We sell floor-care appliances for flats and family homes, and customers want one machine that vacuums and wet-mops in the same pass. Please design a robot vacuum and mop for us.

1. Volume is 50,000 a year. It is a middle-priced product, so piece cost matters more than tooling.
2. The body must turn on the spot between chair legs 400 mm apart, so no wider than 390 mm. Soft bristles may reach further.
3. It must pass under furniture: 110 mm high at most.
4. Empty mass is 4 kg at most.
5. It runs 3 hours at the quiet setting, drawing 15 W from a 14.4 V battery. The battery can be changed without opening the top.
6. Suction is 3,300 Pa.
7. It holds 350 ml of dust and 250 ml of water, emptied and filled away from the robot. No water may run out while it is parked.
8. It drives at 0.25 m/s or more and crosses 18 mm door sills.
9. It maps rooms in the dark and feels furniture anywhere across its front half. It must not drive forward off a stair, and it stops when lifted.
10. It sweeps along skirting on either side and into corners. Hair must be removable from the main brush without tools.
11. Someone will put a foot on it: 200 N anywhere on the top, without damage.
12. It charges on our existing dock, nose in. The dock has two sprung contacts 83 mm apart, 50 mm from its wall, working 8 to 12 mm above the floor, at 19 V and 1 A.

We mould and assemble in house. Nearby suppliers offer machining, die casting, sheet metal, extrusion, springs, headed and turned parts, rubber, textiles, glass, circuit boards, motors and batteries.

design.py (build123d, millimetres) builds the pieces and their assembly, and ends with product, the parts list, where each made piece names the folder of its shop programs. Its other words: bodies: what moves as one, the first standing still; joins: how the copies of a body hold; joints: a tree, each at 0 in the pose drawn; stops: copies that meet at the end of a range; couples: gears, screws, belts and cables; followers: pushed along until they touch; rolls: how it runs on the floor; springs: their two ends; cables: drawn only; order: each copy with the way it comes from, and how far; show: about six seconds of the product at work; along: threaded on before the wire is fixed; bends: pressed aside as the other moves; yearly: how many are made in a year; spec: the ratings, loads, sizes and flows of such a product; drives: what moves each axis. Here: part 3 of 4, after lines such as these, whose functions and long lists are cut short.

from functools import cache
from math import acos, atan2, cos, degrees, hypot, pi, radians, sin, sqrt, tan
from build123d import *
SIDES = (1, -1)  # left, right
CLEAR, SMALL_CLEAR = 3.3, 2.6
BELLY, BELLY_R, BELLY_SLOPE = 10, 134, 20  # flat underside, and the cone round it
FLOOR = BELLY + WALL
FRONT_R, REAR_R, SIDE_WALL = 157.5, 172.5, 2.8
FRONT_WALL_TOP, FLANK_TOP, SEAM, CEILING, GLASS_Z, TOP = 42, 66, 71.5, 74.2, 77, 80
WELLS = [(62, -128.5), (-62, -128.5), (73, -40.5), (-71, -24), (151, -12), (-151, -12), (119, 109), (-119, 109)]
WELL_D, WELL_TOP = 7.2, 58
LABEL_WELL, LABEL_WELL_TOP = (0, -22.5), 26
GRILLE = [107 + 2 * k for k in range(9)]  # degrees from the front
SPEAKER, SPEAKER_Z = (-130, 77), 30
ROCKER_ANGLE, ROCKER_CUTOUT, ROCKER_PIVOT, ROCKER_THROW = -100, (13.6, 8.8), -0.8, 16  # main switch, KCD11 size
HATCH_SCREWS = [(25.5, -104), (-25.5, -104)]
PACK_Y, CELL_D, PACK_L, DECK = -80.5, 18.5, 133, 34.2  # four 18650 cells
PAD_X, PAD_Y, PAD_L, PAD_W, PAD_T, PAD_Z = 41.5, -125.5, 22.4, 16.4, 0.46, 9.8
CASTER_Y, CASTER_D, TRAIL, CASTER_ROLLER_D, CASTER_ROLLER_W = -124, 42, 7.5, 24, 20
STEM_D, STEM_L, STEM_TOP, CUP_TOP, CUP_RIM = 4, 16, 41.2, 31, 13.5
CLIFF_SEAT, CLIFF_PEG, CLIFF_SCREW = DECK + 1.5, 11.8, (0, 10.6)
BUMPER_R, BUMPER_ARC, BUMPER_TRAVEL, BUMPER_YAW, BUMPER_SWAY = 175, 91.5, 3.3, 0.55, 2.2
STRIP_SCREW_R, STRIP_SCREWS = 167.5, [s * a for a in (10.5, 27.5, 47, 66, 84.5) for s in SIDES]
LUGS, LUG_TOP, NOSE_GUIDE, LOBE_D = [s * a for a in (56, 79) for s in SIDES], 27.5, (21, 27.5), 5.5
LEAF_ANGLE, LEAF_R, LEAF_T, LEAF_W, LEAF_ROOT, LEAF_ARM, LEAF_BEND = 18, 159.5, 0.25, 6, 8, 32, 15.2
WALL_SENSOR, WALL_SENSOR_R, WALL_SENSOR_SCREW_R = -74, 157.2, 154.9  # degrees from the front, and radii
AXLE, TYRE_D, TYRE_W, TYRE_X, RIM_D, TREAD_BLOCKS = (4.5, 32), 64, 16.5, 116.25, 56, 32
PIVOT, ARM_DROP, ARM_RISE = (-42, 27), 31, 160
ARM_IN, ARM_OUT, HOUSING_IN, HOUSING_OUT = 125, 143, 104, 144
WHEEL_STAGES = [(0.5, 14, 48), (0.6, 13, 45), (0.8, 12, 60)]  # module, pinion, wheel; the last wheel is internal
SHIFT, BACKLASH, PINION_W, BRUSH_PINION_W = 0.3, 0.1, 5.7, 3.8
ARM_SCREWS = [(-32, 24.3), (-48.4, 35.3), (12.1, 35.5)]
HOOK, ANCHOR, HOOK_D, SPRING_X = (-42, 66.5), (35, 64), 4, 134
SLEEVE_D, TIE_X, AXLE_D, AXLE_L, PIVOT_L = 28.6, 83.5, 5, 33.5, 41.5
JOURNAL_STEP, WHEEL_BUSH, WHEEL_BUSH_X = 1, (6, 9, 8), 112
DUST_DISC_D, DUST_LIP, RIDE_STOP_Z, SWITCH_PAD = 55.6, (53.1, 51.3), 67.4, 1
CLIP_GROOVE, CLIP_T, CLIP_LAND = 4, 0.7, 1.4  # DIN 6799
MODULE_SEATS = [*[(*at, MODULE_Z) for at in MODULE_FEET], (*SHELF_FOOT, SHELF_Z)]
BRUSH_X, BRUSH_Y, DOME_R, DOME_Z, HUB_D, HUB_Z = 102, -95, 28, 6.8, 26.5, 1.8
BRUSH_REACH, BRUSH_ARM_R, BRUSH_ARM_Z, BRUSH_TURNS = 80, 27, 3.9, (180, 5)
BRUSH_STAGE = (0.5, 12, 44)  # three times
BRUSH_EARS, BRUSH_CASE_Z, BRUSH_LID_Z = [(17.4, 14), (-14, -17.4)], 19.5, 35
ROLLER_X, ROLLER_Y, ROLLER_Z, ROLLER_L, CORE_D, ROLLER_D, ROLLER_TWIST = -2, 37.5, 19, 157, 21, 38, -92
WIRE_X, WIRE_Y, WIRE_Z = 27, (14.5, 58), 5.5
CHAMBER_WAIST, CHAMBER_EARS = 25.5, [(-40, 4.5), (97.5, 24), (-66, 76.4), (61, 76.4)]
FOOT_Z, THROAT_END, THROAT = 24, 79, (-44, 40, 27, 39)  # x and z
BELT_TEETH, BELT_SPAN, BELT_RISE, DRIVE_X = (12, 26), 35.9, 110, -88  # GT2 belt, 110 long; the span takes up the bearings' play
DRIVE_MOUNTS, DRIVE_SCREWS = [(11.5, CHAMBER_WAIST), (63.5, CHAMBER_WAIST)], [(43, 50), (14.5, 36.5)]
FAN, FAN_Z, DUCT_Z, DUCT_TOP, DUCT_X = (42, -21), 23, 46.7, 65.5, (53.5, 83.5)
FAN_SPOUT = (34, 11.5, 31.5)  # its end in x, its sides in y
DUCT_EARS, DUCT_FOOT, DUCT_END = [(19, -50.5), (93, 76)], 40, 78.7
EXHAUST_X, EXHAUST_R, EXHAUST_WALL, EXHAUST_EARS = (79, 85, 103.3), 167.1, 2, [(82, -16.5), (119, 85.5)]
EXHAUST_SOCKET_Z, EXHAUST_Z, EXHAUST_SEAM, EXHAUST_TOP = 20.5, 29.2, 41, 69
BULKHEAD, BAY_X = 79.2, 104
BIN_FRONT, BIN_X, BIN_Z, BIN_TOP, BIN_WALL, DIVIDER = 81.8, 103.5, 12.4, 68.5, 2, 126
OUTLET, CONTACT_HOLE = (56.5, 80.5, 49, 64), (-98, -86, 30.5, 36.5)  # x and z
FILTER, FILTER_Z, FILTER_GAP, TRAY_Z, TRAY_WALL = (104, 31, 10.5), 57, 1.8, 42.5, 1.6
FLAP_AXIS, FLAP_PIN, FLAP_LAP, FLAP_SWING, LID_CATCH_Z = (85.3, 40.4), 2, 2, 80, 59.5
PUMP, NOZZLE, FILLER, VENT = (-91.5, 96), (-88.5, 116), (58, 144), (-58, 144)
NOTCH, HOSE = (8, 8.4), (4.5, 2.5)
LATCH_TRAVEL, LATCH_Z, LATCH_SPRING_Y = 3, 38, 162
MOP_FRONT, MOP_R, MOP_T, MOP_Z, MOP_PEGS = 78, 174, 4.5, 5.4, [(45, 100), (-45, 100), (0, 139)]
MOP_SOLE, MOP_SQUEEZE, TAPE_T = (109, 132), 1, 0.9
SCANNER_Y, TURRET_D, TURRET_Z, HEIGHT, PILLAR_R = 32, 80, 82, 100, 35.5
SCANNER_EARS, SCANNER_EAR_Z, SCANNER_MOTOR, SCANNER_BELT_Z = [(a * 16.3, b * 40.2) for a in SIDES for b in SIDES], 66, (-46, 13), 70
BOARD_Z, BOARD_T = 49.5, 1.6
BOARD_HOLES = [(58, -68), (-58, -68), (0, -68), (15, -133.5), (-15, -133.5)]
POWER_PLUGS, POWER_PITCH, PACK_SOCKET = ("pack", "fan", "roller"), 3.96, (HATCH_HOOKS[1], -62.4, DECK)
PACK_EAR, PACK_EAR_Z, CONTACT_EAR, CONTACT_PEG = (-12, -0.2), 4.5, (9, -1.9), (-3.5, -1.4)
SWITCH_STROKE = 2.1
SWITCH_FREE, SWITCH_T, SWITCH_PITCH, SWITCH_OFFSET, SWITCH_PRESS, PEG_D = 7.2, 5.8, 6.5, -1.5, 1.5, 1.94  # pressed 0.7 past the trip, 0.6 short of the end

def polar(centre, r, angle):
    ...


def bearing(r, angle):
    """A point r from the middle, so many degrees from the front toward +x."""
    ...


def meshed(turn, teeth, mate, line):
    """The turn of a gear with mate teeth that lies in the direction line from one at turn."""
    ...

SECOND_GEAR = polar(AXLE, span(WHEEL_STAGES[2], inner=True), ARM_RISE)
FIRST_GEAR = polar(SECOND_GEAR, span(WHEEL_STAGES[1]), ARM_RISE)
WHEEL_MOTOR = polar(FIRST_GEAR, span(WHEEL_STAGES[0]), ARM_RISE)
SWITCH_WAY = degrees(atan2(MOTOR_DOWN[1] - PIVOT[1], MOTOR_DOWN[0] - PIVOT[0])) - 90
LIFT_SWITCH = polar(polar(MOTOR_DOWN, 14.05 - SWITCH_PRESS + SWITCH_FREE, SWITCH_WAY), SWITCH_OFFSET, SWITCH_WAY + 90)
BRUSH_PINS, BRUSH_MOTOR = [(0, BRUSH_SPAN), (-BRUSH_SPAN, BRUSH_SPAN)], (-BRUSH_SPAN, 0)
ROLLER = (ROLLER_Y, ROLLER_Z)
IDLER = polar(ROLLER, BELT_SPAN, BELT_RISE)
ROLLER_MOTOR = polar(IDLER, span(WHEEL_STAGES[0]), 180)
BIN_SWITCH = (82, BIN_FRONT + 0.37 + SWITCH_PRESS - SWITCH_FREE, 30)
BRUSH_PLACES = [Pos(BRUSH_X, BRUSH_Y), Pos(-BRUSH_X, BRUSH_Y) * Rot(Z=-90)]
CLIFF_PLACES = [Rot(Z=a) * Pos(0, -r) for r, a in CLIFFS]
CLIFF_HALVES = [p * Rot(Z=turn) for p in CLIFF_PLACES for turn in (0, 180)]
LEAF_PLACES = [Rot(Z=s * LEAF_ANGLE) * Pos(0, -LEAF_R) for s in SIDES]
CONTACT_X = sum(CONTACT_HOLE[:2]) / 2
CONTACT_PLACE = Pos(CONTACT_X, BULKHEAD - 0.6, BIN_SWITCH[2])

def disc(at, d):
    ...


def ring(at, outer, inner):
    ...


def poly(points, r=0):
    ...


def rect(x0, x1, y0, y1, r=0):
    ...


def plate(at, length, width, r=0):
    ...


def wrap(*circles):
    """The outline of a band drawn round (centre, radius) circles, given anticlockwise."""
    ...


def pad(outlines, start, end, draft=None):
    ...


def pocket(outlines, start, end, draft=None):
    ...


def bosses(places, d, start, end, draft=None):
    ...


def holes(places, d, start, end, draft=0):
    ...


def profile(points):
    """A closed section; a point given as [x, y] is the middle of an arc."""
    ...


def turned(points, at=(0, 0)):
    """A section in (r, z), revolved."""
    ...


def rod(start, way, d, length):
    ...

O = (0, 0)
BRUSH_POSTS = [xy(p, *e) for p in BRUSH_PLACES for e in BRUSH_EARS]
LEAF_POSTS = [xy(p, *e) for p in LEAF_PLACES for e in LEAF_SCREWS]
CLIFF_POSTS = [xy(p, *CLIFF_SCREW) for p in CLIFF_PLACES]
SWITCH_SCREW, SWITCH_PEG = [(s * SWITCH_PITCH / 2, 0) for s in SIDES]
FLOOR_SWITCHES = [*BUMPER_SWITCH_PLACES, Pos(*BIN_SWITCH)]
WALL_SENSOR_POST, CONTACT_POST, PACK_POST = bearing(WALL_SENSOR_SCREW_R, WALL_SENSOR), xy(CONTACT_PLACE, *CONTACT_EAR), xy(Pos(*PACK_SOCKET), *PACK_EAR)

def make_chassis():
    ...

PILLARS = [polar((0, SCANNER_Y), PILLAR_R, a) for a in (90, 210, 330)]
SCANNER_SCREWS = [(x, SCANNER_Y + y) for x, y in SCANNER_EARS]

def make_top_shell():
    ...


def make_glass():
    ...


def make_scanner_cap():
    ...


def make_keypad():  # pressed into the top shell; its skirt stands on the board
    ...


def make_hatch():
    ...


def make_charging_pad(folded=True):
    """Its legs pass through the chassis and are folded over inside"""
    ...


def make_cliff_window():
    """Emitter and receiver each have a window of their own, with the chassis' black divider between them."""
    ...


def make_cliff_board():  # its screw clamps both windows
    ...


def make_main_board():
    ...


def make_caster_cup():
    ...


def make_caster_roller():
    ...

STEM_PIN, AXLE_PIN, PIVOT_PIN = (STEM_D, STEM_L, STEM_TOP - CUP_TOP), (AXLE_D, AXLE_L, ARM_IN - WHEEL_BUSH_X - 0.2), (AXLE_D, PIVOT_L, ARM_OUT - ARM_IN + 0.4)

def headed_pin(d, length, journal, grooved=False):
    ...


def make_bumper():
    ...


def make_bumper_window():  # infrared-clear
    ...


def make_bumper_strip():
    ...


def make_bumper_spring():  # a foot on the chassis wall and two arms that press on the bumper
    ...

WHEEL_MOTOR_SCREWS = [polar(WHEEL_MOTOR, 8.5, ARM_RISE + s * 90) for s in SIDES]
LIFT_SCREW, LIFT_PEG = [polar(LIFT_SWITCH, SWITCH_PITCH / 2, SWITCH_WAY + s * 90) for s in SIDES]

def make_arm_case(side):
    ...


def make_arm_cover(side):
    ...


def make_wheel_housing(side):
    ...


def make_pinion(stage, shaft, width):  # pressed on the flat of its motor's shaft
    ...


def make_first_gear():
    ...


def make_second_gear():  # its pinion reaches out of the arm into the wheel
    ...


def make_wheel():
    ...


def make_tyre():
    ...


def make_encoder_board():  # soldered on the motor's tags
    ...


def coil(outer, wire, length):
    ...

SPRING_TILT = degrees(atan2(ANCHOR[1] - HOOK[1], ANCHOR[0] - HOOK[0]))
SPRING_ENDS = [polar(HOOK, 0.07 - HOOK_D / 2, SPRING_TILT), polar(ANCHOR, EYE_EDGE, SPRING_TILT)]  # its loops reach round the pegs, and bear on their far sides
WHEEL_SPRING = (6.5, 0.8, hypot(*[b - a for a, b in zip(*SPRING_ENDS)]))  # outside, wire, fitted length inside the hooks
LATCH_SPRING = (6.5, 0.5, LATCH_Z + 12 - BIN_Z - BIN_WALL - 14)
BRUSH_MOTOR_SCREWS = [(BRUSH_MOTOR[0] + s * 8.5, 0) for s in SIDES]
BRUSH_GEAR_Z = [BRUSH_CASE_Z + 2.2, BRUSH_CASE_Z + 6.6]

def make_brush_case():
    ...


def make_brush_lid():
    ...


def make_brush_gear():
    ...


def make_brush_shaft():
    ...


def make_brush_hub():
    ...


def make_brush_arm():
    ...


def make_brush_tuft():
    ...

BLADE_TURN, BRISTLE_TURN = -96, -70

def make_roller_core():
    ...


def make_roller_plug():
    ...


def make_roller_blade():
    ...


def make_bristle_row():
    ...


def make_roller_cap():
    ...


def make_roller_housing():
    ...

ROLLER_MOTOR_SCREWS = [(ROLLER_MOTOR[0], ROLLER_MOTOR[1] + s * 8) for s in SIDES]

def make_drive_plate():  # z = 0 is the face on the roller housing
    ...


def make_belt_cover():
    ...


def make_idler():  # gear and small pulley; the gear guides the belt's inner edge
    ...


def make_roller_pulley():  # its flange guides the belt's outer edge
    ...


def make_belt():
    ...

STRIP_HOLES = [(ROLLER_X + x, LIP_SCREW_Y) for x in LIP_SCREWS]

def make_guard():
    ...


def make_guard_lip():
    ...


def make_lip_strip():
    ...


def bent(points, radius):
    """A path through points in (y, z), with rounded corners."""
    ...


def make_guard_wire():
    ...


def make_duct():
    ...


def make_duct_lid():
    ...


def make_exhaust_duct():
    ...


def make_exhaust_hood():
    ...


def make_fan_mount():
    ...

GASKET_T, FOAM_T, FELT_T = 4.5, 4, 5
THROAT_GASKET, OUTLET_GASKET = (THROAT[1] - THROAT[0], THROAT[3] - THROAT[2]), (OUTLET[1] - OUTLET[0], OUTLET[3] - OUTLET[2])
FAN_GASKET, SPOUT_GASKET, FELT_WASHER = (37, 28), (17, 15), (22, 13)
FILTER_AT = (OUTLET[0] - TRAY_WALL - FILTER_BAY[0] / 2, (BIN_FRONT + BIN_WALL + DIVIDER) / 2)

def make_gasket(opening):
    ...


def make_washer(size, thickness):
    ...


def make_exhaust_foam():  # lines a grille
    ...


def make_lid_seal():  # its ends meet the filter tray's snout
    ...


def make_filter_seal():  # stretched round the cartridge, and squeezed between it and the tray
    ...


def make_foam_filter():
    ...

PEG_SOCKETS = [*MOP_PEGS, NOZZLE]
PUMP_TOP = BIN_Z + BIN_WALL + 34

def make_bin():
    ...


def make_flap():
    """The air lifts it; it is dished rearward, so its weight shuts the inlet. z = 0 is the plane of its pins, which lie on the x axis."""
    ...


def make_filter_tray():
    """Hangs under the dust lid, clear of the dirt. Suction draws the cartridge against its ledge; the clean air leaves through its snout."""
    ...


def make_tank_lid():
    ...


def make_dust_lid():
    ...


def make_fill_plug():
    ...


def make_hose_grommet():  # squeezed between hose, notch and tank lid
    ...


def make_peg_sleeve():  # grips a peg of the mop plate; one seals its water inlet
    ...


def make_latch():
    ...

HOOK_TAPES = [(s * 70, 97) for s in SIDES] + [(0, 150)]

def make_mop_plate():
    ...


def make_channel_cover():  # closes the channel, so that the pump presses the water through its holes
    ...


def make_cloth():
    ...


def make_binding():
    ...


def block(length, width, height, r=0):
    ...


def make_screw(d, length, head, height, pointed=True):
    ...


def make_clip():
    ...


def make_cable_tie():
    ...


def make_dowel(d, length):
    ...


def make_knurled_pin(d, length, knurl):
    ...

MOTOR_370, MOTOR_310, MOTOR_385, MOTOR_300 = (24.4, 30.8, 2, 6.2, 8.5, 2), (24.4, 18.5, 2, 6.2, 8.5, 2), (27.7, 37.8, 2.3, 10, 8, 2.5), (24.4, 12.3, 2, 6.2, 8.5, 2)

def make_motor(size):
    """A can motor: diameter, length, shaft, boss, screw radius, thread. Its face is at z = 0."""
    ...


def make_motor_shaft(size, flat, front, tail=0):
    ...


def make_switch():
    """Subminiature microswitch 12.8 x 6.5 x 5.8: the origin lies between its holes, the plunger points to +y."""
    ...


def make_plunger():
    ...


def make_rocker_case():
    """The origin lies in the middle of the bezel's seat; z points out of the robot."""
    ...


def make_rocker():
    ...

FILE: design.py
def make_fan():
    volute = lambda inset, end: disc((-1, 1), 61 - 2 * inset) + rect(-1, end, FAN_SPOUT[1] + inset, FAN_SPOUT[2] - inset)
    with BuildPart() as fan:
        pad(volute(0, FAN_SPOUT[0]), 0, 18, 0)
        bosses([O], 36, 18, 21, 0)
        bosses([O], 34, 0, -8.5, 0)  # motor and its driver
        pad(plate((-22, -22), 8, 8), 3, 9, 0)
        pocket(volute(1.5, 40), 1.5, 16.5, 0)
        holes([O], 28, 10, 21)
        holes([O], 3.06, 2, -7)
    return fan.part


def make_impeller():
    with BuildPart() as impeller:
        bosses([O], 53, 2.5, 3.7, 0)
        add(turned([(0, -6.9), (1.5, -6.9), (1.5, 2.5), (8, 2.5), (8, 3.7), (3, 9), (0, 9)]))
        blade = profile([(13, 0), [19, 6], (21.5, 15), (22.3, 14.2), [19.8, 5.5], (13.8, -0.4)])
        pad([Rot(Z=40 * k) * blade for k in range(9)], 3.7, 14.3, 0)
        pad(ring(O, 53, 28), 14.3, 15.5, 0)
    return impeller.part


SCANNER_PULLEYS = (30, 4.5)  # groove radii


def make_scanner_base():
    top = SCANNER_EAR_Z
    with BuildPart() as base:
        bosses([O], 70, 55, top + 1, 0)
        pad([wrap((at, 3.8), (O, 14)) for at in SCANNER_EARS] + [wrap((SCANNER_MOTOR, 13), (O, 24))], top - 2, top, 0)
        holes([O], 47, top + 1, 58)  # its ball bearing, coils and optical link lie here
        holes([SCANNER_MOTOR], 6.3, top - 2, top)
        holes(SCANNER_EARS, CLEAR, top - 2, top)
    return base.part


def groove(r):
    z = SCANNER_BELT_Z
    return [(r + 1.2, z - 2), (r + 1.2, z - 1.1), (r + 1.05, z - 1.05), [r, z], (r + 1.05, z + 1.05), (r + 1.2, z + 1.1), (r + 1.2, z + 2)]


def make_scanner_head():
    z = SCANNER_BELT_Z
    with BuildPart() as head:
        add(turned([(0, 58.1), (23.45, 58.1), (23.45, z - 2), *groove(SCANNER_PULLEYS[0]), (29, z + 2), (29, 94.5), (27, 96.5), (0, 96.5)]))
        add([rod((x, -18, 88.5), (0, -1, 0), d, 15) for x, d in ((-12, 6), (11, 9))], mode=Mode.SUBTRACT)  # laser and receiver
    return head.part


def make_scanner_pulley():
    z = SCANNER_BELT_Z
    with BuildPart() as wheel:
        add(turned([(0, 52), (1, 52), (1, z - 2), *groove(SCANNER_PULLEYS[1]), (0, z + 2)]))
    return wheel.part


def make_scanner_belt():
    with BuildPart() as belt:
        path = wrap((O, SCANNER_PULLEYS[0] + 1), (SCANNER_MOTOR, SCANNER_PULLEYS[1] + 1)).outer_wire()
        sweep(Plane(path @ 0, z_dir=path % 0) * disc(O, 2), path)
    return belt.part


def make_pack():
    with BuildPart() as pack:
        cells = disc((-CELL_D / 2 + 0.05, 0), CELL_D) + disc((CELL_D / 2 - 0.05, 0), CELL_D) + rect(-CELL_D / 2, CELL_D / 2, -5, CELL_D / 2 + 0.6)
        pad(cells, -PACK_L / 2, PACK_L / 2, 0)
    return pack.part


def make_pack_connector():
    with BuildPart() as connector:
        pad(rect(-6.93, 6.93, -2.2, 3), -5.2, 6.8, 0)
        pad(rect(-9, 9, -2.2, 3), 0, 1.5, 0)
        pad(rect(PACK_EAR[0] - 2.5, -6, PACK_EAR[1] - 2, PACK_EAR[1] + 3.2), PACK_EAR_Z, PACK_EAR_Z + 1.5, 0)
        holes([PACK_EAR], SMALL_CLEAR, 0, 8)
        holes([(POWER_PITCH * k, 0) for k in (-1, 0, 1)], 2.2, -6, 8)
    return connector.part


def make_speaker():
    with BuildPart() as speaker:
        add(turned([(0, -3), (7.5, -3), (7.5, -1), (12.5, 0), (14, 0), (14, 2), (12.8, 2), (5, 0.8), [2.6, 1.4], (0, 1.6)]))
    return speaker.part


def make_wall_sensor():
    with BuildPart() as sensor:
        pad(plate(O, 12, 12, 1), 0, 2, 0)
        pad(plate(O, 6, 3.4, 0.5), 2, 3.6, 0)
        holes([(-1.5, 0), (1.5, 0)], 1.4, 3.6, 3)
        pad(rect(-6, 6, 6, 7.2), -5, 2, 0)  # its holder's flange lies on the wall
        add(rod((0, 5, WALL_SENSOR_SCREW_R - WALL_SENSOR_R), (0, 1, 0), SMALL_CLEAR, 3), mode=Mode.SUBTRACT)
    return sensor.part


def make_pump():
    with BuildPart() as pump:
        bosses([O], 14, 0, 34, 0)
        pocket(ring(O, 15, 13), 20, 20.6, 0)
        bosses([(-3, 0), (3, 0)], 3, 34, 39, 0)
        holes([(-3, 0), (3, 0)], 1.4, 39, 32)
    return pump.part


def make_hose(points):
    with BuildPart() as hose:
        sweep(Pos(Z=points[0][1]) * ring((0, points[0][0]), *HOSE), bent(points, 8))
    return hose.part


def make_filter():
    (length, width, height), frame, folds = FILTER, 1.2, 92
    with BuildPart() as cartridge:
        pad(plate(O, length, width) - plate(O, length - 2 * frame, width - 2 * frame), 0, height, 0)
        pad(plate(((length - frame) / 2, 0), frame, 14), 0, -FOAM_T, 0)  # pull tab
        zigzag = [((k / folds - 0.5) * (length - 2 * frame + 0.2), 0.2 + k % 2 * (height - 1.4)) for k in range(folds + 1)]
        add(Solid.extrude(Plane.XZ.offset(width / 2 - 0.5) * poly([*zigzag, *[(x, z + 1) for x, z in zigzag[::-1]]]), (0, width - 1, 0)))
    return cartridge.part


def make_spring_contacts():
    with BuildPart() as contacts:
        pad(rect(-6, 6, -3.4, 0.6), 0, 6, 0)
        pad(rect(5, CONTACT_EAR[0] + 2.5, CONTACT_EAR[1] - 2.3, 0.6), 0, 1.5, 0)
        add([rod((s * 2.5, 0, 3.5), (0, 1, 0), 2, 2.7) for s in SIDES])
        holes([CONTACT_EAR], SMALL_CLEAR, 0, 2)
        holes([CONTACT_PEG], 2, 0, 2)
    return contacts.part


# Placing


def across(side, at, x, turn=0):
    """At (y, z), with the piece's z along +x (side 1) or -x, and its x turned from +y toward +z."""
    return Plane((x, *at), x_dir=(0, *polar(O, 1, turn)), z_dir=(side, 0, 0)).location


def facing_rear(x, y, z):
    return Plane((x, y, z), x_dir=(1, 0, 0), z_dir=(0, 1, 0)).location


def from_below(at, z):
    return Location((*at, z), (180, 0, 0))


SECOND_TURN = ARM_RISE * (1 - WHEEL_STAGES[2][2] / WHEEL_STAGES[2][1])
FIRST_TURN = meshed(SECOND_TURN, WHEEL_STAGES[1][2], WHEEL_STAGES[1][1], ARM_RISE)
PINION_TURN = meshed(FIRST_TURN, WHEEL_STAGES[0][2], WHEEL_STAGES[0][1], ARM_RISE)
ROLLER_PINION_TURN = meshed(0, WHEEL_STAGES[0][2], WHEEL_STAGES[0][1], 180)
HUB_PLACES = [Pos(s * BRUSH_X, BRUSH_Y) * Rot(Z=turn) for s, turn in zip(SIDES, BRUSH_TURNS)]
AXLE_PLACES, PIVOT_PLACES = [across(-s, AXLE, s * (WHEEL_BUSH_X - 0.2)) for s in SIDES], [across(s, PIVOT, s * (ARM_OUT + 0.2)) for s in SIDES]
ENCODER_PLACES = [across(-s, WHEEL_MOTOR, s * (ARM_IN - MOTOR_370[1] - 1.5), ARM_RISE + 90) for s in SIDES]
LIFT_PLACES = [across(-1, LIFT_SWITCH, s * (HOUSING_IN - SWITCH_PAD) + (1 - s) * SWITCH_T / 2, SWITCH_WAY - 90) for s in SIDES]
SWITCH_PLACES = [*LIFT_PLACES, *FLOOR_SWITCHES]
WALL_SENSOR_PLACE = Rot(Z=WALL_SENSOR) * Location((0, -WALL_SENSOR_R, FLANK_TOP - 6), (90, 0, 0))
ROCKER_PLACE = Rot(Z=ROCKER_ANGLE) * Location((0, -REAR_R + 0.35, SEAM - ROCKER_CUTOUT[1] / 2), (90, 0, 0))
ROLLER_START, CAP_X = ROLLER_X - ROLLER_L / 2, ROLLER_X + ROLLER_L / 2 + 0.5
SPOUT_AT = (FAN[1] + sum(FAN_SPOUT[1:]) / 2, FAN_Z + 9)


def brush_train(k):
    """Turns of the shaft gear, the two cluster gears and the pinion, in their case."""
    turns = [BRUSH_TURNS[k] + 90 * k + 20]
    for line in (90, 180, 270):
        turns.append(meshed(turns[-1], BRUSH_STAGE[2], BRUSH_STAGE[1], line))
    return turns


if __name__ == "__main__":
    screw, long_screw, small_screw = make_screw(2.9, 9.5, 5.5, 2.4), make_screw(2.9, 16, 5.5, 2.4), make_screw(2.2, 6.5, 4.2, 1.8)
    fine_screw, m2, m25 = make_screw(1.7, 9.5, 3.2, 1.4), make_screw(2, 4, 4, 1.6, False), make_screw(2.5, 4, 5, 2.1, False)
    first_gear, second_gear, wheel, tyre = make_first_gear(), make_second_gear(), make_wheel(), make_tyre()
    pin_2x16, pin_3x24, wheel_pinion, wheel_motor = make_dowel(2, 16), make_knurled_pin(3, 24, 5.5), make_pinion(WHEEL_STAGES[0], MOTOR_370[2], PINION_W), make_motor(MOTOR_370)
    brush_case, brush_lid, brush_gear, brush_shaft, brush_pinion = make_brush_case(), make_brush_lid(), make_brush_gear(), make_brush_shaft(), make_pinion(BRUSH_STAGE, MOTOR_310[2], BRUSH_PINION_W)
    hub, brush_arm, tuft, blade, bristles = make_brush_hub(), make_brush_arm(), make_brush_tuft(), make_roller_blade(), make_bristle_row()
    switch, plunger, leaf, contact, window = make_switch(), make_plunger(), make_bumper_spring(), make_charging_pad(), make_cliff_window()
    arms = [p * Rot(Z=120 * k) * Pos(Z=BRUSH_ARM_Z) for p in HUB_PLACES for k in range(3)]
    scanner, strip_screws = Pos(0, SCANNER_Y), [bearing(STRIP_SCREW_R, a) for a in STRIP_SCREWS]

    assembly = Compound(children=[
        Pos() * make_chassis(),  # Chassis-1
        Pos() * make_top_shell(),  # Top shell-1
        Pos(Z=GLASS_Z) * make_glass(),  # Top glass-1
        scanner * make_scanner_cap(),  # Scanner cap-1
        Pos() * make_keypad(),  # Keypad-1
        Pos() * make_hatch(),  # Battery hatch-1
        across(1, (PACK_Y, FLOOR + 0.05 + CELL_D / 2), 0) * make_pack(),  # Battery pack-1
        Pos(*PACK_SOCKET) * make_pack_connector(),  # Pack connector-1
        Pos(Z=BOARD_Z) * make_main_board(),  # Main board-1
        Pos(*SPEAKER, SPEAKER_Z) * make_speaker(),  # Speaker-1
        WALL_SENSOR_PLACE * make_wall_sensor(),  # Wall sensor-1
        ROCKER_PLACE * make_rocker_case(),  # Main switch-1
        ROCKER_PLACE * make_rocker(),  # Main switch rocker-1
        *[Pos(s * PAD_X, PAD_Y, PAD_Z - PAD_T) * contact for s in SIDES],  # Charging pad
        *[p * window for p in CLIFF_HALVES],  # Cliff window
        *[p * Location((0, 0, CLIFF_SEAT + 1), (0, 180, 0)) * make_cliff_board() for p in CLIFF_PLACES],  # Cliff board
        *[p * switch for p in SWITCH_PLACES],  # Microswitch
        *[p * Pos(0, -SWITCH_PRESS * (k == 4)) * plunger for k, p in enumerate(SWITCH_PLACES)],  # Microswitch plunger
        *[across(-s, LIFT_SCREW, s * (HOUSING_IN - SWITCH_PAD - SWITCH_T)) * fine_screw for s in SIDES],  # Lift switch screw
        *[p * Pos(*SWITCH_SCREW, SWITCH_T) * fine_screw for p in FLOOR_SWITCHES],  # Switch screw
        *[Pos(*at, CLIFF_SEAT + 1) * small_screw for at in CLIFF_POSTS],  # Cliff screw
        Pos(*WALL_SENSOR_POST, FLANK_TOP + 1.2) * small_screw,  # Wall sensor screw-1
        Pos(*PACK_POST, DECK + PACK_EAR_Z + 1.5) * small_screw,  # Connector screw-1
        Pos(*CONTACT_POST, BIN_SWITCH[2] + 1.5) * small_screw,  # Contact screw-1
        *[from_below(at, WELL_TOP) * screw for at in WELLS],  # Shell screw
        *[from_below(at, BELLY + 1) * small_screw for at in HATCH_SCREWS],  # Hatch screw
        *[Pos(*at, BOARD_Z + BOARD_T) * screw for at in BOARD_HOLES],  # Board screw
        *[from_below(at, TURRET_Z - 2) * small_screw for at in PILLARS],  # Cap screw

        Pos(0, CASTER_Y) * make_caster_cup(),  # Caster cup-1
        Pos(0, CASTER_Y, STEM_TOP) * headed_pin(*STEM_PIN),  # Caster stem-1
        across(1, (CASTER_Y + TRAIL, CASTER_ROLLER_D / 2), 0) * make_caster_roller(),  # Caster roller-1
        across(1, (CASTER_Y + TRAIL, CASTER_ROLLER_D / 2), -15) * make_dowel(3, 30),  # Caster axle-1

        Pos() * make_bumper(),  # Bumper-1
        Pos() * make_bumper_window(),  # Bumper window-1
        Pos() * make_bumper_strip(),  # Bumper strip-1
        *[from_below(at, 23) * small_screw for at in strip_screws],  # Bumper screw
        *[p * Pos(Z=FRONT_WALL_TOP) * leaf for p in LEAF_PLACES],  # Bumper spring
        *[Pos(*at, FRONT_WALL_TOP + LEAF_T) * small_screw for at in LEAF_POSTS],  # Spring screw

        across(1, O, 0) * make_wheel_housing(1),  # Left wheel housing-1

        across(1, O, 0) * make_wheel_housing(-1),  # Right wheel housing-1
        across(1, O, 0) * make_arm_case(1),  # Left arm case-1
        across(1, O, 0) * make_arm_case(-1),  # Right arm case-1
        across(1, O, 0) * make_arm_cover(1),  # Left arm cover-1
        across(1, O, 0) * make_arm_cover(-1),  # Right arm cover-1
        *[across(s, WHEEL_MOTOR, s * ARM_IN, ARM_RISE + 90) * wheel_motor for s in SIDES],  # Wheel motor
        *[across(s, WHEEL_MOTOR, s * ARM_IN, PINION_TURN) * make_motor_shaft(MOTOR_370, 8.3, 14, 6.5) for s in SIDES],  # Wheel motor shaft
        *[p * make_encoder_board() for p in ENCODER_PLACES],  # Encoder board
        *[across(-s, WHEEL_MOTOR, s * (ARM_IN - MOTOR_370[1] - 4.4)) * make_washer((14, 2.04), 2) for s in SIDES],  # Encoder magnet
        *[across(s, WHEEL_MOTOR, s * (ARM_IN + 8.3), PINION_TURN) * wheel_pinion for s in SIDES],  # Wheel pinion
        *[across(s, FIRST_GEAR, s * (ARM_IN + 2.6), FIRST_TURN) * first_gear for s in SIDES],  # First gear
        *[across(s, SECOND_GEAR, s * (ARM_IN - 7.8), SECOND_TURN) * second_gear for s in SIDES],  # Second gear
        *[across(s, FIRST_GEAR, s * (ARM_IN + 0.8)) * pin_2x16 for s in SIDES],  # First gear pin
        *[across(s, SECOND_GEAR, s * (ARM_OUT - 25)) * pin_3x24 for s in SIDES],  # Second gear pin
        *[across(s, AXLE, s * TYRE_X) * wheel for s in SIDES],  # Wheel
        *[across(1, AXLE, s * TYRE_X) * tyre for s in SIDES],  # Tyre
        *[across(s, AXLE, s * WHEEL_BUSH_X) * make_washer((WHEEL_BUSH[1], WHEEL_BUSH[0] + 0.04), WHEEL_BUSH[2]) for s in SIDES],  # Wheel bush
        *[p * headed_pin(*AXLE_PIN, True) for p in AXLE_PLACES],  # Axle pin
        *[p * headed_pin(*PIVOT_PIN, True) for p in PIVOT_PLACES],  # Pivot pin
        *[p * Pos(Z=CLIP_LAND - length) * make_clip() for places, length in ((AXLE_PLACES, AXLE_L), (PIVOT_PLACES, PIVOT_L)) for p in places],  # E-clip
        *[across(1, WHEEL_MOTOR, s * TIE_X - 1.25) * make_cable_tie() for s in SIDES],  # Cable tie
        *[Plane((s * SPRING_X, *SPRING_ENDS[0]), z_dir=(0, *polar(O, 1, SPRING_TILT))).location * coil(*WHEEL_SPRING) for s in SIDES],  # Wheel spring
        *[across(s, at, s * (ARM_IN + 2)) * m2 for s in SIDES for at in WHEEL_MOTOR_SCREWS],  # Wheel motor screw
        *[across(s, at, s * ARM_OUT) * small_screw for s in SIDES for at in ARM_SCREWS],  # Arm screw
        *[Pos(s * x, y, z + 2.2) * screw for s in SIDES for x, y, z in MODULE_SEATS],  # Module screw

        *[p * brush_case for p in BRUSH_PLACES],  # Brush case
        *[p * brush_lid for p in BRUSH_PLACES],  # Brush lid
        *[p * from_below(BRUSH_MOTOR, BRUSH_LID_Z + 2) * make_motor(MOTOR_310) for p in BRUSH_PLACES],  # Brush motor
        *[p * from_below(BRUSH_MOTOR, BRUSH_LID_Z + 2) * Rot(Z=-brush_train(k)[3]) * make_motor_shaft(MOTOR_310, 2.8, 6.5) for k, p in enumerate(BRUSH_PLACES)],  # Brush motor shaft
        *[p * Pos(*BRUSH_MOTOR, BRUSH_GEAR_Z[1] + 4.3) * Rot(Z=brush_train(k)[3]) * brush_pinion for k, p in enumerate(BRUSH_PLACES)],  # Brush pinion
        *[p * Pos(*BRUSH_PINS[n], BRUSH_GEAR_Z[n]) * Rot(Z=brush_train(k)[n + 1]) * brush_gear for k, p in enumerate(BRUSH_PLACES) for n in (0, 1)],  # Brush gear
        *[p * Pos(*at, BRUSH_CASE_Z + 0.7) * pin_2x16 for p in BRUSH_PLACES for at in BRUSH_PINS],  # Brush gear pin
        *[p * Rot(Z=brush_train(k)[0]) * brush_shaft for k, p in enumerate(BRUSH_PLACES)],  # Brush shaft
        *[p * hub for p in HUB_PLACES],  # Brush hub
        *[p * brush_arm for p in arms],  # Brush arm
        *[p * tuft for p in arms],  # Brush tuft
        *[p * from_below(O, HUB_Z + 2) * small_screw for p in HUB_PLACES],  # Hub screw
        *[p * from_below(at, BRUSH_LID_Z) * m2 for p in BRUSH_PLACES for at in BRUSH_MOTOR_SCREWS],  # Brush motor screw
        *[Pos(*at, BRUSH_LID_Z + 2) * long_screw for at in BRUSH_POSTS],  # Brush case screw

        Pos() * make_roller_housing(),  # Roller housing-1
        across(1, O, DRIVE_X) * make_drive_plate(),  # Drive plate-1
        across(1, O, DRIVE_X) * make_belt_cover(),  # Belt cover-1
        across(-1, ROLLER_MOTOR, DRIVE_X, 90) * make_motor(MOTOR_385),  # Roller motor-1
        across(-1, ROLLER_MOTOR, DRIVE_X, ROLLER_PINION_TURN) * make_motor_shaft(MOTOR_385, 2.2, 7.9),  # Roller motor shaft-1
        across(-1, ROLLER_MOTOR, DRIVE_X - 2.2, ROLLER_PINION_TURN) * make_pinion(WHEEL_STAGES[0], MOTOR_385[2], PINION_W),  # Roller pinion-1
        across(-1, IDLER, DRIVE_X - 2.6) * make_idler(),  # Idler gear-1
        across(-1, IDLER, DRIVE_X - 0.7) * make_dowel(2, 14),  # Idler pin-1
        across(-1, ROLLER, DRIVE_X - 6.7) * make_roller_pulley(),  # Roller pulley-1
        across(1, ROLLER, DRIVE_X - 5.6) * make_washer((12, 8.04), 8),  # Pulley bush-1
        across(1, O, DRIVE_X - 12.2) * make_belt(),  # Roller belt-1
        across(1, ROLLER, ROLLER_START - FELT_T) * make_washer(FELT_WASHER, FELT_T),  # Felt washer-1
        across(1, ROLLER, ROLLER_START) * make_roller_core(),  # Roller core-1
        across(1, ROLLER, ROLLER_START + ROLLER_L - 2) * make_roller_plug(),  # Roller plug-1
        *[across(1, ROLLER, ROLLER_START, BLADE_TURN + 120 * k) * blade for k in range(3)],  # Roller blade
        *[across(1, ROLLER, ROLLER_START, BRISTLE_TURN + 120 * k) * bristles for k in range(3)],  # Bristle row
        across(1, ROLLER, CAP_X - 10.3) * make_dowel(3, 16),  # Roller pin-1
        across(1, ROLLER, CAP_X) * make_roller_cap(),  # Roller cap-1
        across(1, ROLLER, CAP_X) * make_washer((6, 3.04), 6),  # Cap bush-1
        Pos() * make_guard(),  # Guard-1
        Pos() * make_guard_lip(),  # Guard lip-1
        Pos() * make_lip_strip(),  # Lip strip-1
        *[Pos(ROLLER_X + s * WIRE_X) * make_guard_wire() for s in SIDES],  # Guard wire
        *[from_below(at, 8.8) * small_screw for at in STRIP_HOLES],  # Lip screw
        *[across(-1, at, DRIVE_X - 1.5) * m25 for at in ROLLER_MOTOR_SCREWS],  # Roller motor screw
        *[across(1, at, DRIVE_X) * small_screw for at in DRIVE_SCREWS],  # Belt cover screw
        *[across(-1, at, DRIVE_X - 2) * screw for at in DRIVE_MOUNTS],  # Drive screw
        *[Pos(*at, FOOT_Z + 2.4) * screw for at in CHAMBER_EARS],  # Housing screw

        Pos(*FAN, FAN_Z) * make_fan(),  # Fan-1
        Pos(*FAN, FAN_Z) * make_impeller(),  # Impeller-1
        Pos(*FAN) * make_fan_mount(),  # Fan mount-1
        Pos(*FAN, FAN_Z + 21) * make_washer(FAN_GASKET, FOAM_T),  # Fan gasket-1
        *[Rot(Z=s * GRILLE[4]) * make_exhaust_foam() for s in SIDES],  # Exhaust foam
        Pos() * make_duct(),  # Fan duct-1
        Pos() * make_duct_lid(),  # Duct lid-1
        Pos() * make_exhaust_duct(),  # Exhaust duct-1
        Pos() * make_exhaust_hood(),  # Exhaust hood-1
        across(-1, SPOUT_AT, EXHAUST_X[0] + 0.1) * make_gasket(SPOUT_GASKET),  # Spout gasket-1
        *[Pos(*at, EXHAUST_SEAM) * screw for at in EXHAUST_EARS],  # Exhaust screw
        facing_rear(sum(THROAT[:2]) / 2, THROAT_END, sum(THROAT[2:]) / 2) * make_gasket(THROAT_GASKET),  # Throat gasket-1
        facing_rear(sum(OUTLET[:2]) / 2, DUCT_END, sum(OUTLET[2:]) / 2) * make_gasket(OUTLET_GASKET),  # Outlet gasket-1
        *[Pos(*at, DUCT_Z + 2) * long_screw for at in DUCT_EARS],  # Duct screw
        from_below(LABEL_WELL, LABEL_WELL_TOP) * screw,  # Centre screw-1

        scanner * make_scanner_base(),  # Scanner base-1
        scanner * make_scanner_head(),  # Scanner head-1
        scanner * Pos(*SCANNER_MOTOR, SCANNER_EAR_Z - 2) * make_motor(MOTOR_300),  # Scanner motor-1
        scanner * Pos(*SCANNER_MOTOR) * make_scanner_pulley(),  # Scanner pulley-1
        scanner * Pos(Z=SCANNER_BELT_Z) * make_scanner_belt(),  # Scanner belt-1
        *[from_below(at, SCANNER_EAR_Z - 2) * screw for at in SCANNER_SCREWS],  # Scanner screw

        Pos() * make_bin(),  # Bin-1
        Pos() * make_tank_lid(),  # Tank lid-1
        Pos() * make_dust_lid(),  # Dust lid-1
        Pos(Z=BIN_TOP - FOAM_T) * make_lid_seal(),  # Lid seal-1
        Pos() * make_filter_tray(),  # Filter tray-1
        facing_rear(0, *FLAP_AXIS) * make_flap(),  # Inlet flap-1
        Pos(*VENT, BIN_TOP + 1.6) * block(8, 8, 0.25, 3.9),  # Vent membrane-1
        Pos(*FILLER, BIN_TOP) * make_fill_plug(),  # Fill plug-1
        Pos() * make_latch(),  # Bin latch-1
        Pos(0, LATCH_SPRING_Y, LATCH_Z + 12 - LATCH_SPRING[2]) * coil(*LATCH_SPRING),  # Latch spring-1
        Pos(*FILTER_AT, FILTER_Z - FILTER[2]) * make_filter(),  # HEPA filter-1
        Pos(*FILTER_AT, FILTER_Z - FOAM_T - 1) * make_filter_seal(),  # Filter seal-1
        Pos(*FILTER_AT, FILTER_Z - FILTER[2] - FOAM_T) * make_foam_filter(),  # Foam filter-1
        Pos(*PUMP, BIN_Z + BIN_WALL) * make_pump(),  # Water pump-1
        Pos(PUMP[0] - 3) * make_hose([(PUMP[1], PUMP_TOP + 0.5), (PUMP[1], BIN_TOP - NOTCH[1] / 2), (136.5, BIN_TOP - NOTCH[1] / 2), (136.5, BIN_Z + 4)]),  # Suction hose-1
        Pos(NOZZLE[0]) * make_hose([(PUMP[1], PUMP_TOP + 0.5), (PUMP[1], 63), (NOZZLE[1], 63), (NOZZLE[1], BIN_Z + 10)]),  # Drip hose-1
        CONTACT_PLACE * make_spring_contacts(),  # Spring contacts-1
        facing_rear(CONTACT_X, BULKHEAD + 2.1, sum(CONTACT_HOLE[2:]) / 2) * block(11.94, 5.94, 3, 1.5),  # Contact plate-1
        facing_rear(PUMP[0] - 3, DIVIDER, BIN_TOP - NOTCH[1] / 2) * make_hose_grommet(),  # Hose grommet-1
        *[Pos(*at, BIN_Z + 0.2) * make_peg_sleeve() for at in PEG_SOCKETS],  # Peg sleeve
        Pos() * make_mop_plate(),  # Mop plate-1
        Pos() * make_channel_cover(),  # Channel cover-1
        *[Pos(*at, MOP_Z - TAPE_T) * block(80, 20, TAPE_T, 2) for at in HOOK_TAPES],  # Hook tape
        Pos() * make_cloth(),  # Mop cloth-1
        Pos() * make_binding(),  # Cloth binding-1
    ])


# Product

UP, DOWN, X, Y = (0, 0, 1), (0, 0, -1), (1, 0, 0), (0, 1, 0)
MINUS_X, MINUS_Y = (-1, 0, 0), (0, -1, 0)
BLACK, GLOSS, BLUE, WHITE = "#34343a plastic", "black plastic", "#4fc0ee plastic", "white plastic"
POM = "acetal (POM)"


def copies(name, *numbers):
    return [f"{name}-{n}" for n in numbers or (1,)]


def ones(*names):
    return [f"{name}-1" for name in names]


def every(name, count):
    return copies(name, *range(1, count + 1))


def put(what, way=None, travel=60, **more):
    step = {"put": [what] if isinstance(what, str) else what, **more}
    return {**step, "from": way, "travel": travel} if way else step


def made(material, finish, *names, **more):
    return {n: {"folder": n.lower().replace(" ", "_"), "material": material, "finish": finish, **more} for n in names}


def bought(what, *names, **more):
    return {n: {"bought": what, **more} for n in names}


def can_motor(name, what, size, grams):
    threads = [{"male": False, "d": size[5], "pitch": {2: 0.4, 2.5: 0.45}[size[5]], "from": [s * size[4], 0, 0], "to": [s * size[4], 0, -3]} for s in SIDES]
    return {**bought(what, name, material="steel", finish="zinc steel", grams=grams, threads=threads), **bought(what, name + " shaft", material="steel", finish="steel", grams=round(size[1] / 25, 1))}


SCANNER_UNIT = "360 degree laser scanner unit, triangulation, 5 V 2 W, with belt drive, DC motor and optical encoder"
FAN_UNIT = "brushless DC motor with centrifugal suction fan, 14.4 V 46 W, 25000 rpm, 3300 Pa, with driver and Hall encoder"
ROCKER_UNIT = "rocker switch KCD11, on-off, snap-in, 3 A"
SWITCH_UNIT = "snap-action detector switch, 13 mm case, long-stroke plunger that trips at 0.8 of 2.1 mm, 0.4 N, 0.1 A"
PIECES = {
    **made("ABS", BLACK, "Chassis", "Battery hatch", "Guard", "Lip strip", "Bumper strip", "Mop plate", "Channel cover"),
    **made("ABS", GLOSS, "Top shell", "Scanner cap", "Bumper", "Left wheel housing", "Right wheel housing", "Left arm cover", "Right arm cover",
           "Brush lid", "Roller housing", "Belt cover", "Roller cap", "Fan duct", "Duct lid", "Exhaust duct", "Exhaust hood", "Bin latch", "Filter tray", "Inlet flap"),
    **made("ABS", BLUE, "Brush hub", "Roller core", "Roller plug"),
    **made("ABS", "clear", "Bin", "Tank lid", "Dust lid"),
    **made("PC", "#1c1418 plastic", "Bumper window"),
    **made("PC", "clear", "Cliff window"),
    **made(POM, BLUE, "Caster cup"),
    **made(POM, GLOSS, "Left arm case", "Right arm case", "Brush case", "Wheel"),
    **made("PA6", GLOSS, "Caster roller"),
    **made("PA6-GF30", GLOSS, "Drive plate"),  # bears the roller motor's heat
    **made(POM, WHITE, "First gear", "Roller pinion", "Roller pulley", "Brush gear"),
    **made("PA6", "#e6dfc8 plastic", "Wheel pinion", "Second gear", "Idler gear", "Brush pinion", "Brush shaft"),
    **made("TPE", "#5c5c60 rubber", "Tyre"),
    **made("TPE", "black rubber", "Brush arm"),
    **made("rubber NR", "black rubber", "Roller blade", "Fan mount"),
    **made("rubber EPDM", "black rubber", "Guard lip"),
    **made("silicone", "#8a8a90 rubber", "Keypad", "Fill plug", "Hose grommet", "Peg sleeve"),
    **made("foam", "black foam", "Fan gasket", "Throat gasket", "Outlet gasket", "Spout gasket", "Lid seal", "Filter seal", "Foam filter"),
    **made("felt", "grey felt", "Felt washer"),
    **made("fabric", "#bcdcfa fabric", "Mop cloth"),
    **made("brass C260", "nickel", "Charging pad"),
    **made("stainless spring steel 301", "stainless steel", "Bumper spring", flexible=True),
    **made("stainless steel 304", "stainless steel", "Guard wire", "Latch spring"),
    **made("spring steel", "steel", "Wheel spring"),
    **made("cold-heading steel C10C", "nickel", "Axle pin", "Pivot pin", "Caster stem"),
    **made("FR4", "green", "Main board", "Encoder board"),
    **made("FR4", "black", "Cliff board"),
    **bought("TAPPING 2.9x9.5", "Shell screw", "Board screw", "Module screw", "Drive screw", "Housing screw", "Centre screw", "Scanner screw", "Exhaust screw"),
    **bought("TAPPING 2.9x16", "Brush case screw", "Duct screw"),
    **bought("TAPPING 2.2x6.5", "Hatch screw", "Cap screw", "Bumper screw", "Spring screw", "Arm screw", "Hub screw", "Lip screw", "Belt cover screw",
             "Cliff screw", "Wall sensor screw", "Connector screw", "Contact screw"),
    **bought("TAPPING 1.7x9.5", "Lift switch screw", "Switch screw"),
    **bought("DIN6799 4", "E-clip"),
    **bought("nylon cable tie 2.5 x 100", "Cable tie", material="PA6", finish=GLOSS, grams=0.1),
    **bought("self-adhesive open-cell filter foam strip 4 x 31", "Exhaust foam", material="foam", finish="black foam", grams=0.2),
    **bought("three-pole wire-to-wire panel connector, 3.96 mm pitch, 10 A", "Pack connector", material="PA6", finish=WHITE, grams=2),
    # motor screws have a patch of thread lock
    **bought("ISO7045 M2x4", "Wheel motor screw", "Brush motor screw"),
    **bought("ISO7045 M2.5x4", "Roller motor screw"),
    **bought("ISO2338 2x16", "First gear pin", "Brush gear pin"),
    **bought("ISO2338 2x14", "Idler pin"), **bought("ISO2338 3x16", "Roller pin"),
    **bought("hardened steel dowel pin 3 x 30, ISO 8734", "Caster axle", material="steel", finish="steel", grams=1.7),  # a foot on the top bends it
    **bought("steel pin 3 x 24, one end with a straight knurl", "Second gear pin", material="steel", finish="steel", grams=1.3),
    **bought("sintered bronze bush 6 x 9 x 8", "Wheel bush", material="bronze", finish="bronze", grams=1.9),
    **bought("sintered bronze bush 8 x 12 x 8", "Pulley bush", material="bronze", finish="bronze", grams=3.4),
    **bought("sintered bronze bush 3 x 6 x 6", "Cap bush", material="bronze", finish="bronze", grams=0.9),
    **can_motor("Wheel motor", "brushed DC motor 370, 14.4 V, 6500 rpm, stall 0.025 N m 1.3 A, suppressed, flatted shaft with a tail for an encoder", MOTOR_370, 51),
    **can_motor("Brush motor", "brushed DC motor 310, 14.4 V, 8000 rpm, stall 0.005 N m 0.4 A, suppressed, flatted shaft", MOTOR_310, 28),
    **can_motor("Roller motor", "small brushed DC motor 385, 12 V, 9500 rpm, stall 0.04 N m 4 A, suppressed, flatted shaft", MOTOR_385, 75),
    **bought("eight-pole ferrite encoder magnet 14 x 2 x 2", "Encoder magnet", material="ferrite", finish="dark grey paint", grams=1.5),
    **bought("timing belt GT2, 2 mm pitch, 6 wide, endless, 110 long, 55 teeth", "Roller belt", material="rubber", finish="black rubber", grams=1),
    **bought(FAN_UNIT, "Fan", material="PA6-GF30", finish=GLOSS, grams=125), **bought(FAN_UNIT, "Impeller", material="PA6-GF30", finish=WHITE, grams=25),
    **bought(SCANNER_UNIT, "Scanner base", material="ABS", finish=GLOSS, grams=80), **bought(SCANNER_UNIT, "Scanner head", material="ABS", finish=GLOSS, grams=65),
    **bought(SCANNER_UNIT, "Scanner motor", material="steel", finish="zinc steel", grams=22), **bought(SCANNER_UNIT, "Scanner pulley", material="acetal", finish=WHITE, grams=1),
    **bought(SCANNER_UNIT, "Scanner belt", material="rubber", finish="black rubber", grams=1),
    **bought(SWITCH_UNIT, "Microswitch", material="pbt", finish=GLOSS, grams=0.5), **bought(SWITCH_UNIT, "Microswitch plunger", material="pbt", finish="red plastic", grams=0.01),
    **bought(ROCKER_UNIT, "Main switch", material="PA6", finish=GLOSS, grams=1.5), **bought(ROCKER_UNIT, "Main switch rocker", material="PA6", finish=GLOSS, grams=0.3),
    **bought("lithium-ion battery pack 14.4 V 3.5 Ah, four 18650 cells, with protection board and thermistor", "Battery pack", material="PVC", finish="#2a62c9 plastic", grams=205),
    **bought("tempered glass panel 319 x 3, edges ground, black back print", "Top glass", material="glass", finish="#101014 paint"),
    **bought("voice speaker, 28 mm, 8 ohm, 0.5 W", "Speaker", material="steel", finish="zinc steel", grams=6),
    **bought("time-of-flight distance sensor module in a holder, I2C, 3.3 V", "Wall sensor", material="FR4", finish=GLOSS, grams=1),
    **bought("micro peristaltic water pump 5 V 0.6 W, 3 ml/min, 14 x 34", "Water pump", material="ABS", finish=WHITE, grams=12),  # at rest it pinches its tube shut
    **bought("watertight vent membrane, 8 across, on a self-adhesive polyester carrier", "Vent membrane", material="PET", finish=WHITE, grams=0.02),
    **bought("silicone hose 2.5 x 4.5", "Suction hose", "Drip hose", material="silicone", finish="clear", tube=HOSE[0]),
    **bought("washable pleated HEPA filter cartridge 104 x 31 x 10.5, 240 cm2", "HEPA filter", material="PP", finish=WHITE, grams=10),
    **bought("two-pole spring contact block, 5 mm pitch, 1 A", "Spring contacts", material="pbt", finish=GLOSS, grams=1),
    **bought("two-pole contact block with plated pads, 5 mm pitch, 1 A", "Contact plate", material="pbt", finish=GLOSS, grams=1),
    **bought("nylon bristle bundle 0.15 x 60", "Brush tuft", material="PA6", finish=GLOSS, grams=0.4),
    **bought("tufted nylon bristle strip, 156 long", "Bristle row", material="PA6", finish=GLOSS, grams=2),
    **bought("self-adhesive hook-and-loop tape 20 x 80", "Hook tape", material="PA6", finish=WHITE, grams=0.6),
    **bought("polyester binding tape, folded", "Cloth binding", material="fabric", finish="#e4ecfa fabric", grams=2),
}

BODIES = {
    "chassis": [],
    "bumper": ones("Bumper", "Bumper window", "Bumper strip") + every("Bumper screw", len(STRIP_SCREWS)),
    "caster": ones("Caster cup", "Caster stem", "Caster axle"), "caster roller": ones("Caster roller"),
    "roller": ones("Roller core", "Roller plug", "Roller pin", "Roller pulley", "Felt washer") + every("Roller blade", 3) + every("Bristle row", 3),
    "idler": ones("Idler gear"), "roller rotor": ones("Roller motor shaft", "Roller pinion"),
    "impeller": ones("Impeller"), "scanner head": ones("Scanner head"), "scanner rotor": ones("Scanner pulley"),
    "bin": ones("Bin", "Tank lid", "Dust lid", "Lid seal", "Filter tray", "Filter seal", "Hose grommet", "Fill plug", "Vent membrane", "Latch spring", "HEPA filter", "Foam filter", "Water pump", "Suction hose",
                "Drip hose", "Contact plate", "Mop plate", "Channel cover", "Mop cloth", "Cloth binding") + every("Hook tape", 3) + every("Peg sleeve", len(PEG_SOCKETS)),
    "latch": ones("Bin latch"), "flap": ones("Inlet flap"), "main switch": ones("Main switch rocker"),
}
JOINS = [[f"{a}-1", f"{b}-1", how] for a, b, how in [
    ("Top glass", "Top shell", "glue"),  # elastic MS polymer adhesive, in the shell's bed only
    ("Keypad", "Top shell", "press"), ("Speaker", "Chassis", "glue"),
    ("Caster stem", "Caster cup", "press"), ("Caster axle", "Caster cup", "snap"), ("Bumper window", "Bumper", "weld"), ("Guard", "Chassis", "snap"),
    ("Roller pinion", "Roller motor shaft", "press"), ("Pulley bush", "Drive plate", "press"), ("Roller plug", "Roller core", "weld"), ("Roller pin", "Roller plug", "press"), ("Cap bush", "Roller cap", "press"),
    ("Felt washer", "Roller core", "glue"), ("Duct lid", "Fan duct", "weld"), ("Exhaust hood", "Exhaust duct", "weld"),
    ("Fan gasket", "Fan", "glue"), ("Throat gasket", "Roller housing", "glue"), ("Outlet gasket", "Fan duct", "glue"), ("Spout gasket", "Exhaust duct", "glue"),  # self-adhesive
    ("Tank lid", "Bin", "weld"), ("Filter tray", "Dust lid", "weld"), ("Dust lid", "Bin", "snap"), ("Lid seal", "Dust lid", "glue"), ("Lid seal", "Bin", "press"),
    ("Filter seal", "HEPA filter", "press"), ("Filter seal", "Filter tray", "press"), ("Foam filter", "Filter tray", "press"),
    ("Fill plug", "Tank lid", "press"), ("Vent membrane", "Tank lid", "glue"), ("Water pump", "Bin", "press"), ("Suction hose", "Water pump", "press"),
    ("Drip hose", "Water pump", "press"), ("Drip hose", "Bin", "press"), ("Hose grommet", "Suction hose", "press"), ("Contact plate", "Bin", "glue"),
    ("Channel cover", "Mop plate", "weld"), ("Cloth binding", "Mop cloth", "sew")]]
JOINS += [[c, "Chassis-1", "stake"] for c in every("Charging pad", 2)]
JOINS += [[c, "Chassis-1", "glue"] for c in every("Exhaust foam", 2)] + [[c, "Guard-1", "glue"] for c in every("Guard wire", 2)]
# a hand pulls the mop plate off its sleeves, as it does the filters, fill plug and hoses off their seats
JOINS += [[c, on, "press"] for c, peg in zip(every("Peg sleeve", 4), ["Mop plate"] * len(MOP_PEGS) + ["Channel cover"]) for on in ones("Bin", peg)]
JOINS += [[c, "Roller core-1", "glue"] for c in every("Roller blade", 3) + every("Bristle row", 3)]
JOINS += [join for c in every("Hook tape", 3) for join in ([c, "Mop plate-1", "glue"], [c, "Mop cloth-1", "sew"])]
JOINTS, STOPS, COUPLES, FOLLOWERS, SPRINGS, DRIVES, MODULES = [], [], [], [], [], [], []


def joint(name, on, at, axis, kind="hinge", **more):
    """The body that moves has the joint's name."""
    JOINTS.append({"name": name, "type": kind, "on": on, "moves": name, "at": at, "axis": axis, **more})


def couple(follows, drive, between, **how):
    COUPLES.append({"follows": follows, "drive": drive, "between": between, **how})


def sense(name, n, presser):
    """Microswitch n: its plunger follows the presser."""
    place, held = SWITCH_PLACES[n - 1], SWITCH_PRESS * (n == 5)
    BODIES[name] = copies("Microswitch plunger", n)
    tip = (place * Pos(SWITCH_OFFSET, SWITCH_FREE, SWITCH_T / 2)).position
    joint(name, "chassis", tuple(tip), tuple(Plane(place).y_dir), "slide", range=[held - SWITCH_STROKE, held])
    FOLLOWERS.append({"joint": name, "between": [f"Microswitch plunger-{n}", presser], "toward": 1})


joint("bumper", "chassis", (0, bearing(STRIP_SCREW_R, STRIP_SCREWS[0])[1], LUG_TOP), Y, "turn-slide", about=UP,
      range={"slide": [0, BUMPER_TRAVEL], "turn": [-BUMPER_YAW, BUMPER_YAW]}, after={"bumper.slide": BUMPER_TRAVEL / 2})
joint("caster", "chassis", (0, CASTER_Y, DECK), UP)
joint("caster roller", "caster", (0, CASTER_Y + TRAIL, CASTER_ROLLER_D / 2), X)
joint("roller", "chassis", (ROLLER_X, *ROLLER), X)
joint("idler", "chassis", (DRIVE_X - 6, *IDLER), X)
joint("roller rotor", "chassis", (DRIVE_X, *ROLLER_MOTOR), X)
joint("impeller", "chassis", (*FAN, FAN_Z), UP)
joint("scanner head", "chassis", (0, SCANNER_Y, SCANNER_EAR_Z), UP)
joint("scanner rotor", "chassis", (SCANNER_MOTOR[0], SCANNER_Y + SCANNER_MOTOR[1], SCANNER_EAR_Z), UP)
joint("bin", "chassis", (0, DIVIDER, FLOOR), Y, "slide", range=[0, 100], comes_out=True, after={"latch": -LATCH_TRAVEL})
joint("latch", "bin", (0, LATCH_SPRING_Y, LATCH_Z + 10), UP, "slide", range=[-LATCH_TRAVEL, 0])
joint("flap", "bin", (0, *FLAP_AXIS), X, range=[0, FLAP_SWING], holds_by="load")
joint("main switch", "chassis", tuple((ROCKER_PLACE * Pos(Z=ROCKER_PIVOT)).position), UP, range=[-ROCKER_THROW, 0], holds_by=ones("Main switch rocker", "Main switch"))
STOPS += [{"joint": "flap", "at": 0, "between": ones("Inlet flap", "Bin")}]
STOPS += [{"joint": "bumper.slide", "at": at, "between": ones("Bumper", "Chassis")} for at in (0, BUMPER_TRAVEL)]
STOPS += [{"joint": "latch", "at": 0, "between": ones("Bin latch", "Tank lid")}, {"joint": "latch", "at": -LATCH_TRAVEL, "between": ones("Bin latch", "Bin")}]
couple("idler", "roller", ones("Idler gear", "Roller pulley"), belt="Roller belt-1")
couple("roller rotor", "idler", ones("Roller pinion", "Idler gear"), ratio=-WHEEL_STAGES[0][2] / WHEEL_STAGES[0][1])
couple("scanner rotor", "scanner head", ones("Scanner pulley", "Scanner head"), belt="Scanner belt-1")
sense("bin switch", 5, "Bin-1")
SPRINGS.append({"copy": "Latch spring-1", "from": ["bin", (0, LATCH_SPRING_Y, LATCH_Z + 12 - LATCH_SPRING[2])], "to": ["latch", (0, LATCH_SPRING_Y, LATCH_Z + 12)]})
DRIVES += [{"joint": "roller", "by": ones("Roller motor", "Roller motor shaft"), "rated": 0.05, "peak": 0.2, "speed": 6600},
           {"joint": "impeller", "by": ones("Fan", "Impeller"), "rated": 0.013, "peak": 0.018, "speed": 150000},
           {"joint": "scanner head", "by": ones("Scanner motor", "Scanner pulley"), "rated": 0.003, "peak": 0.008, "speed": 1800}]
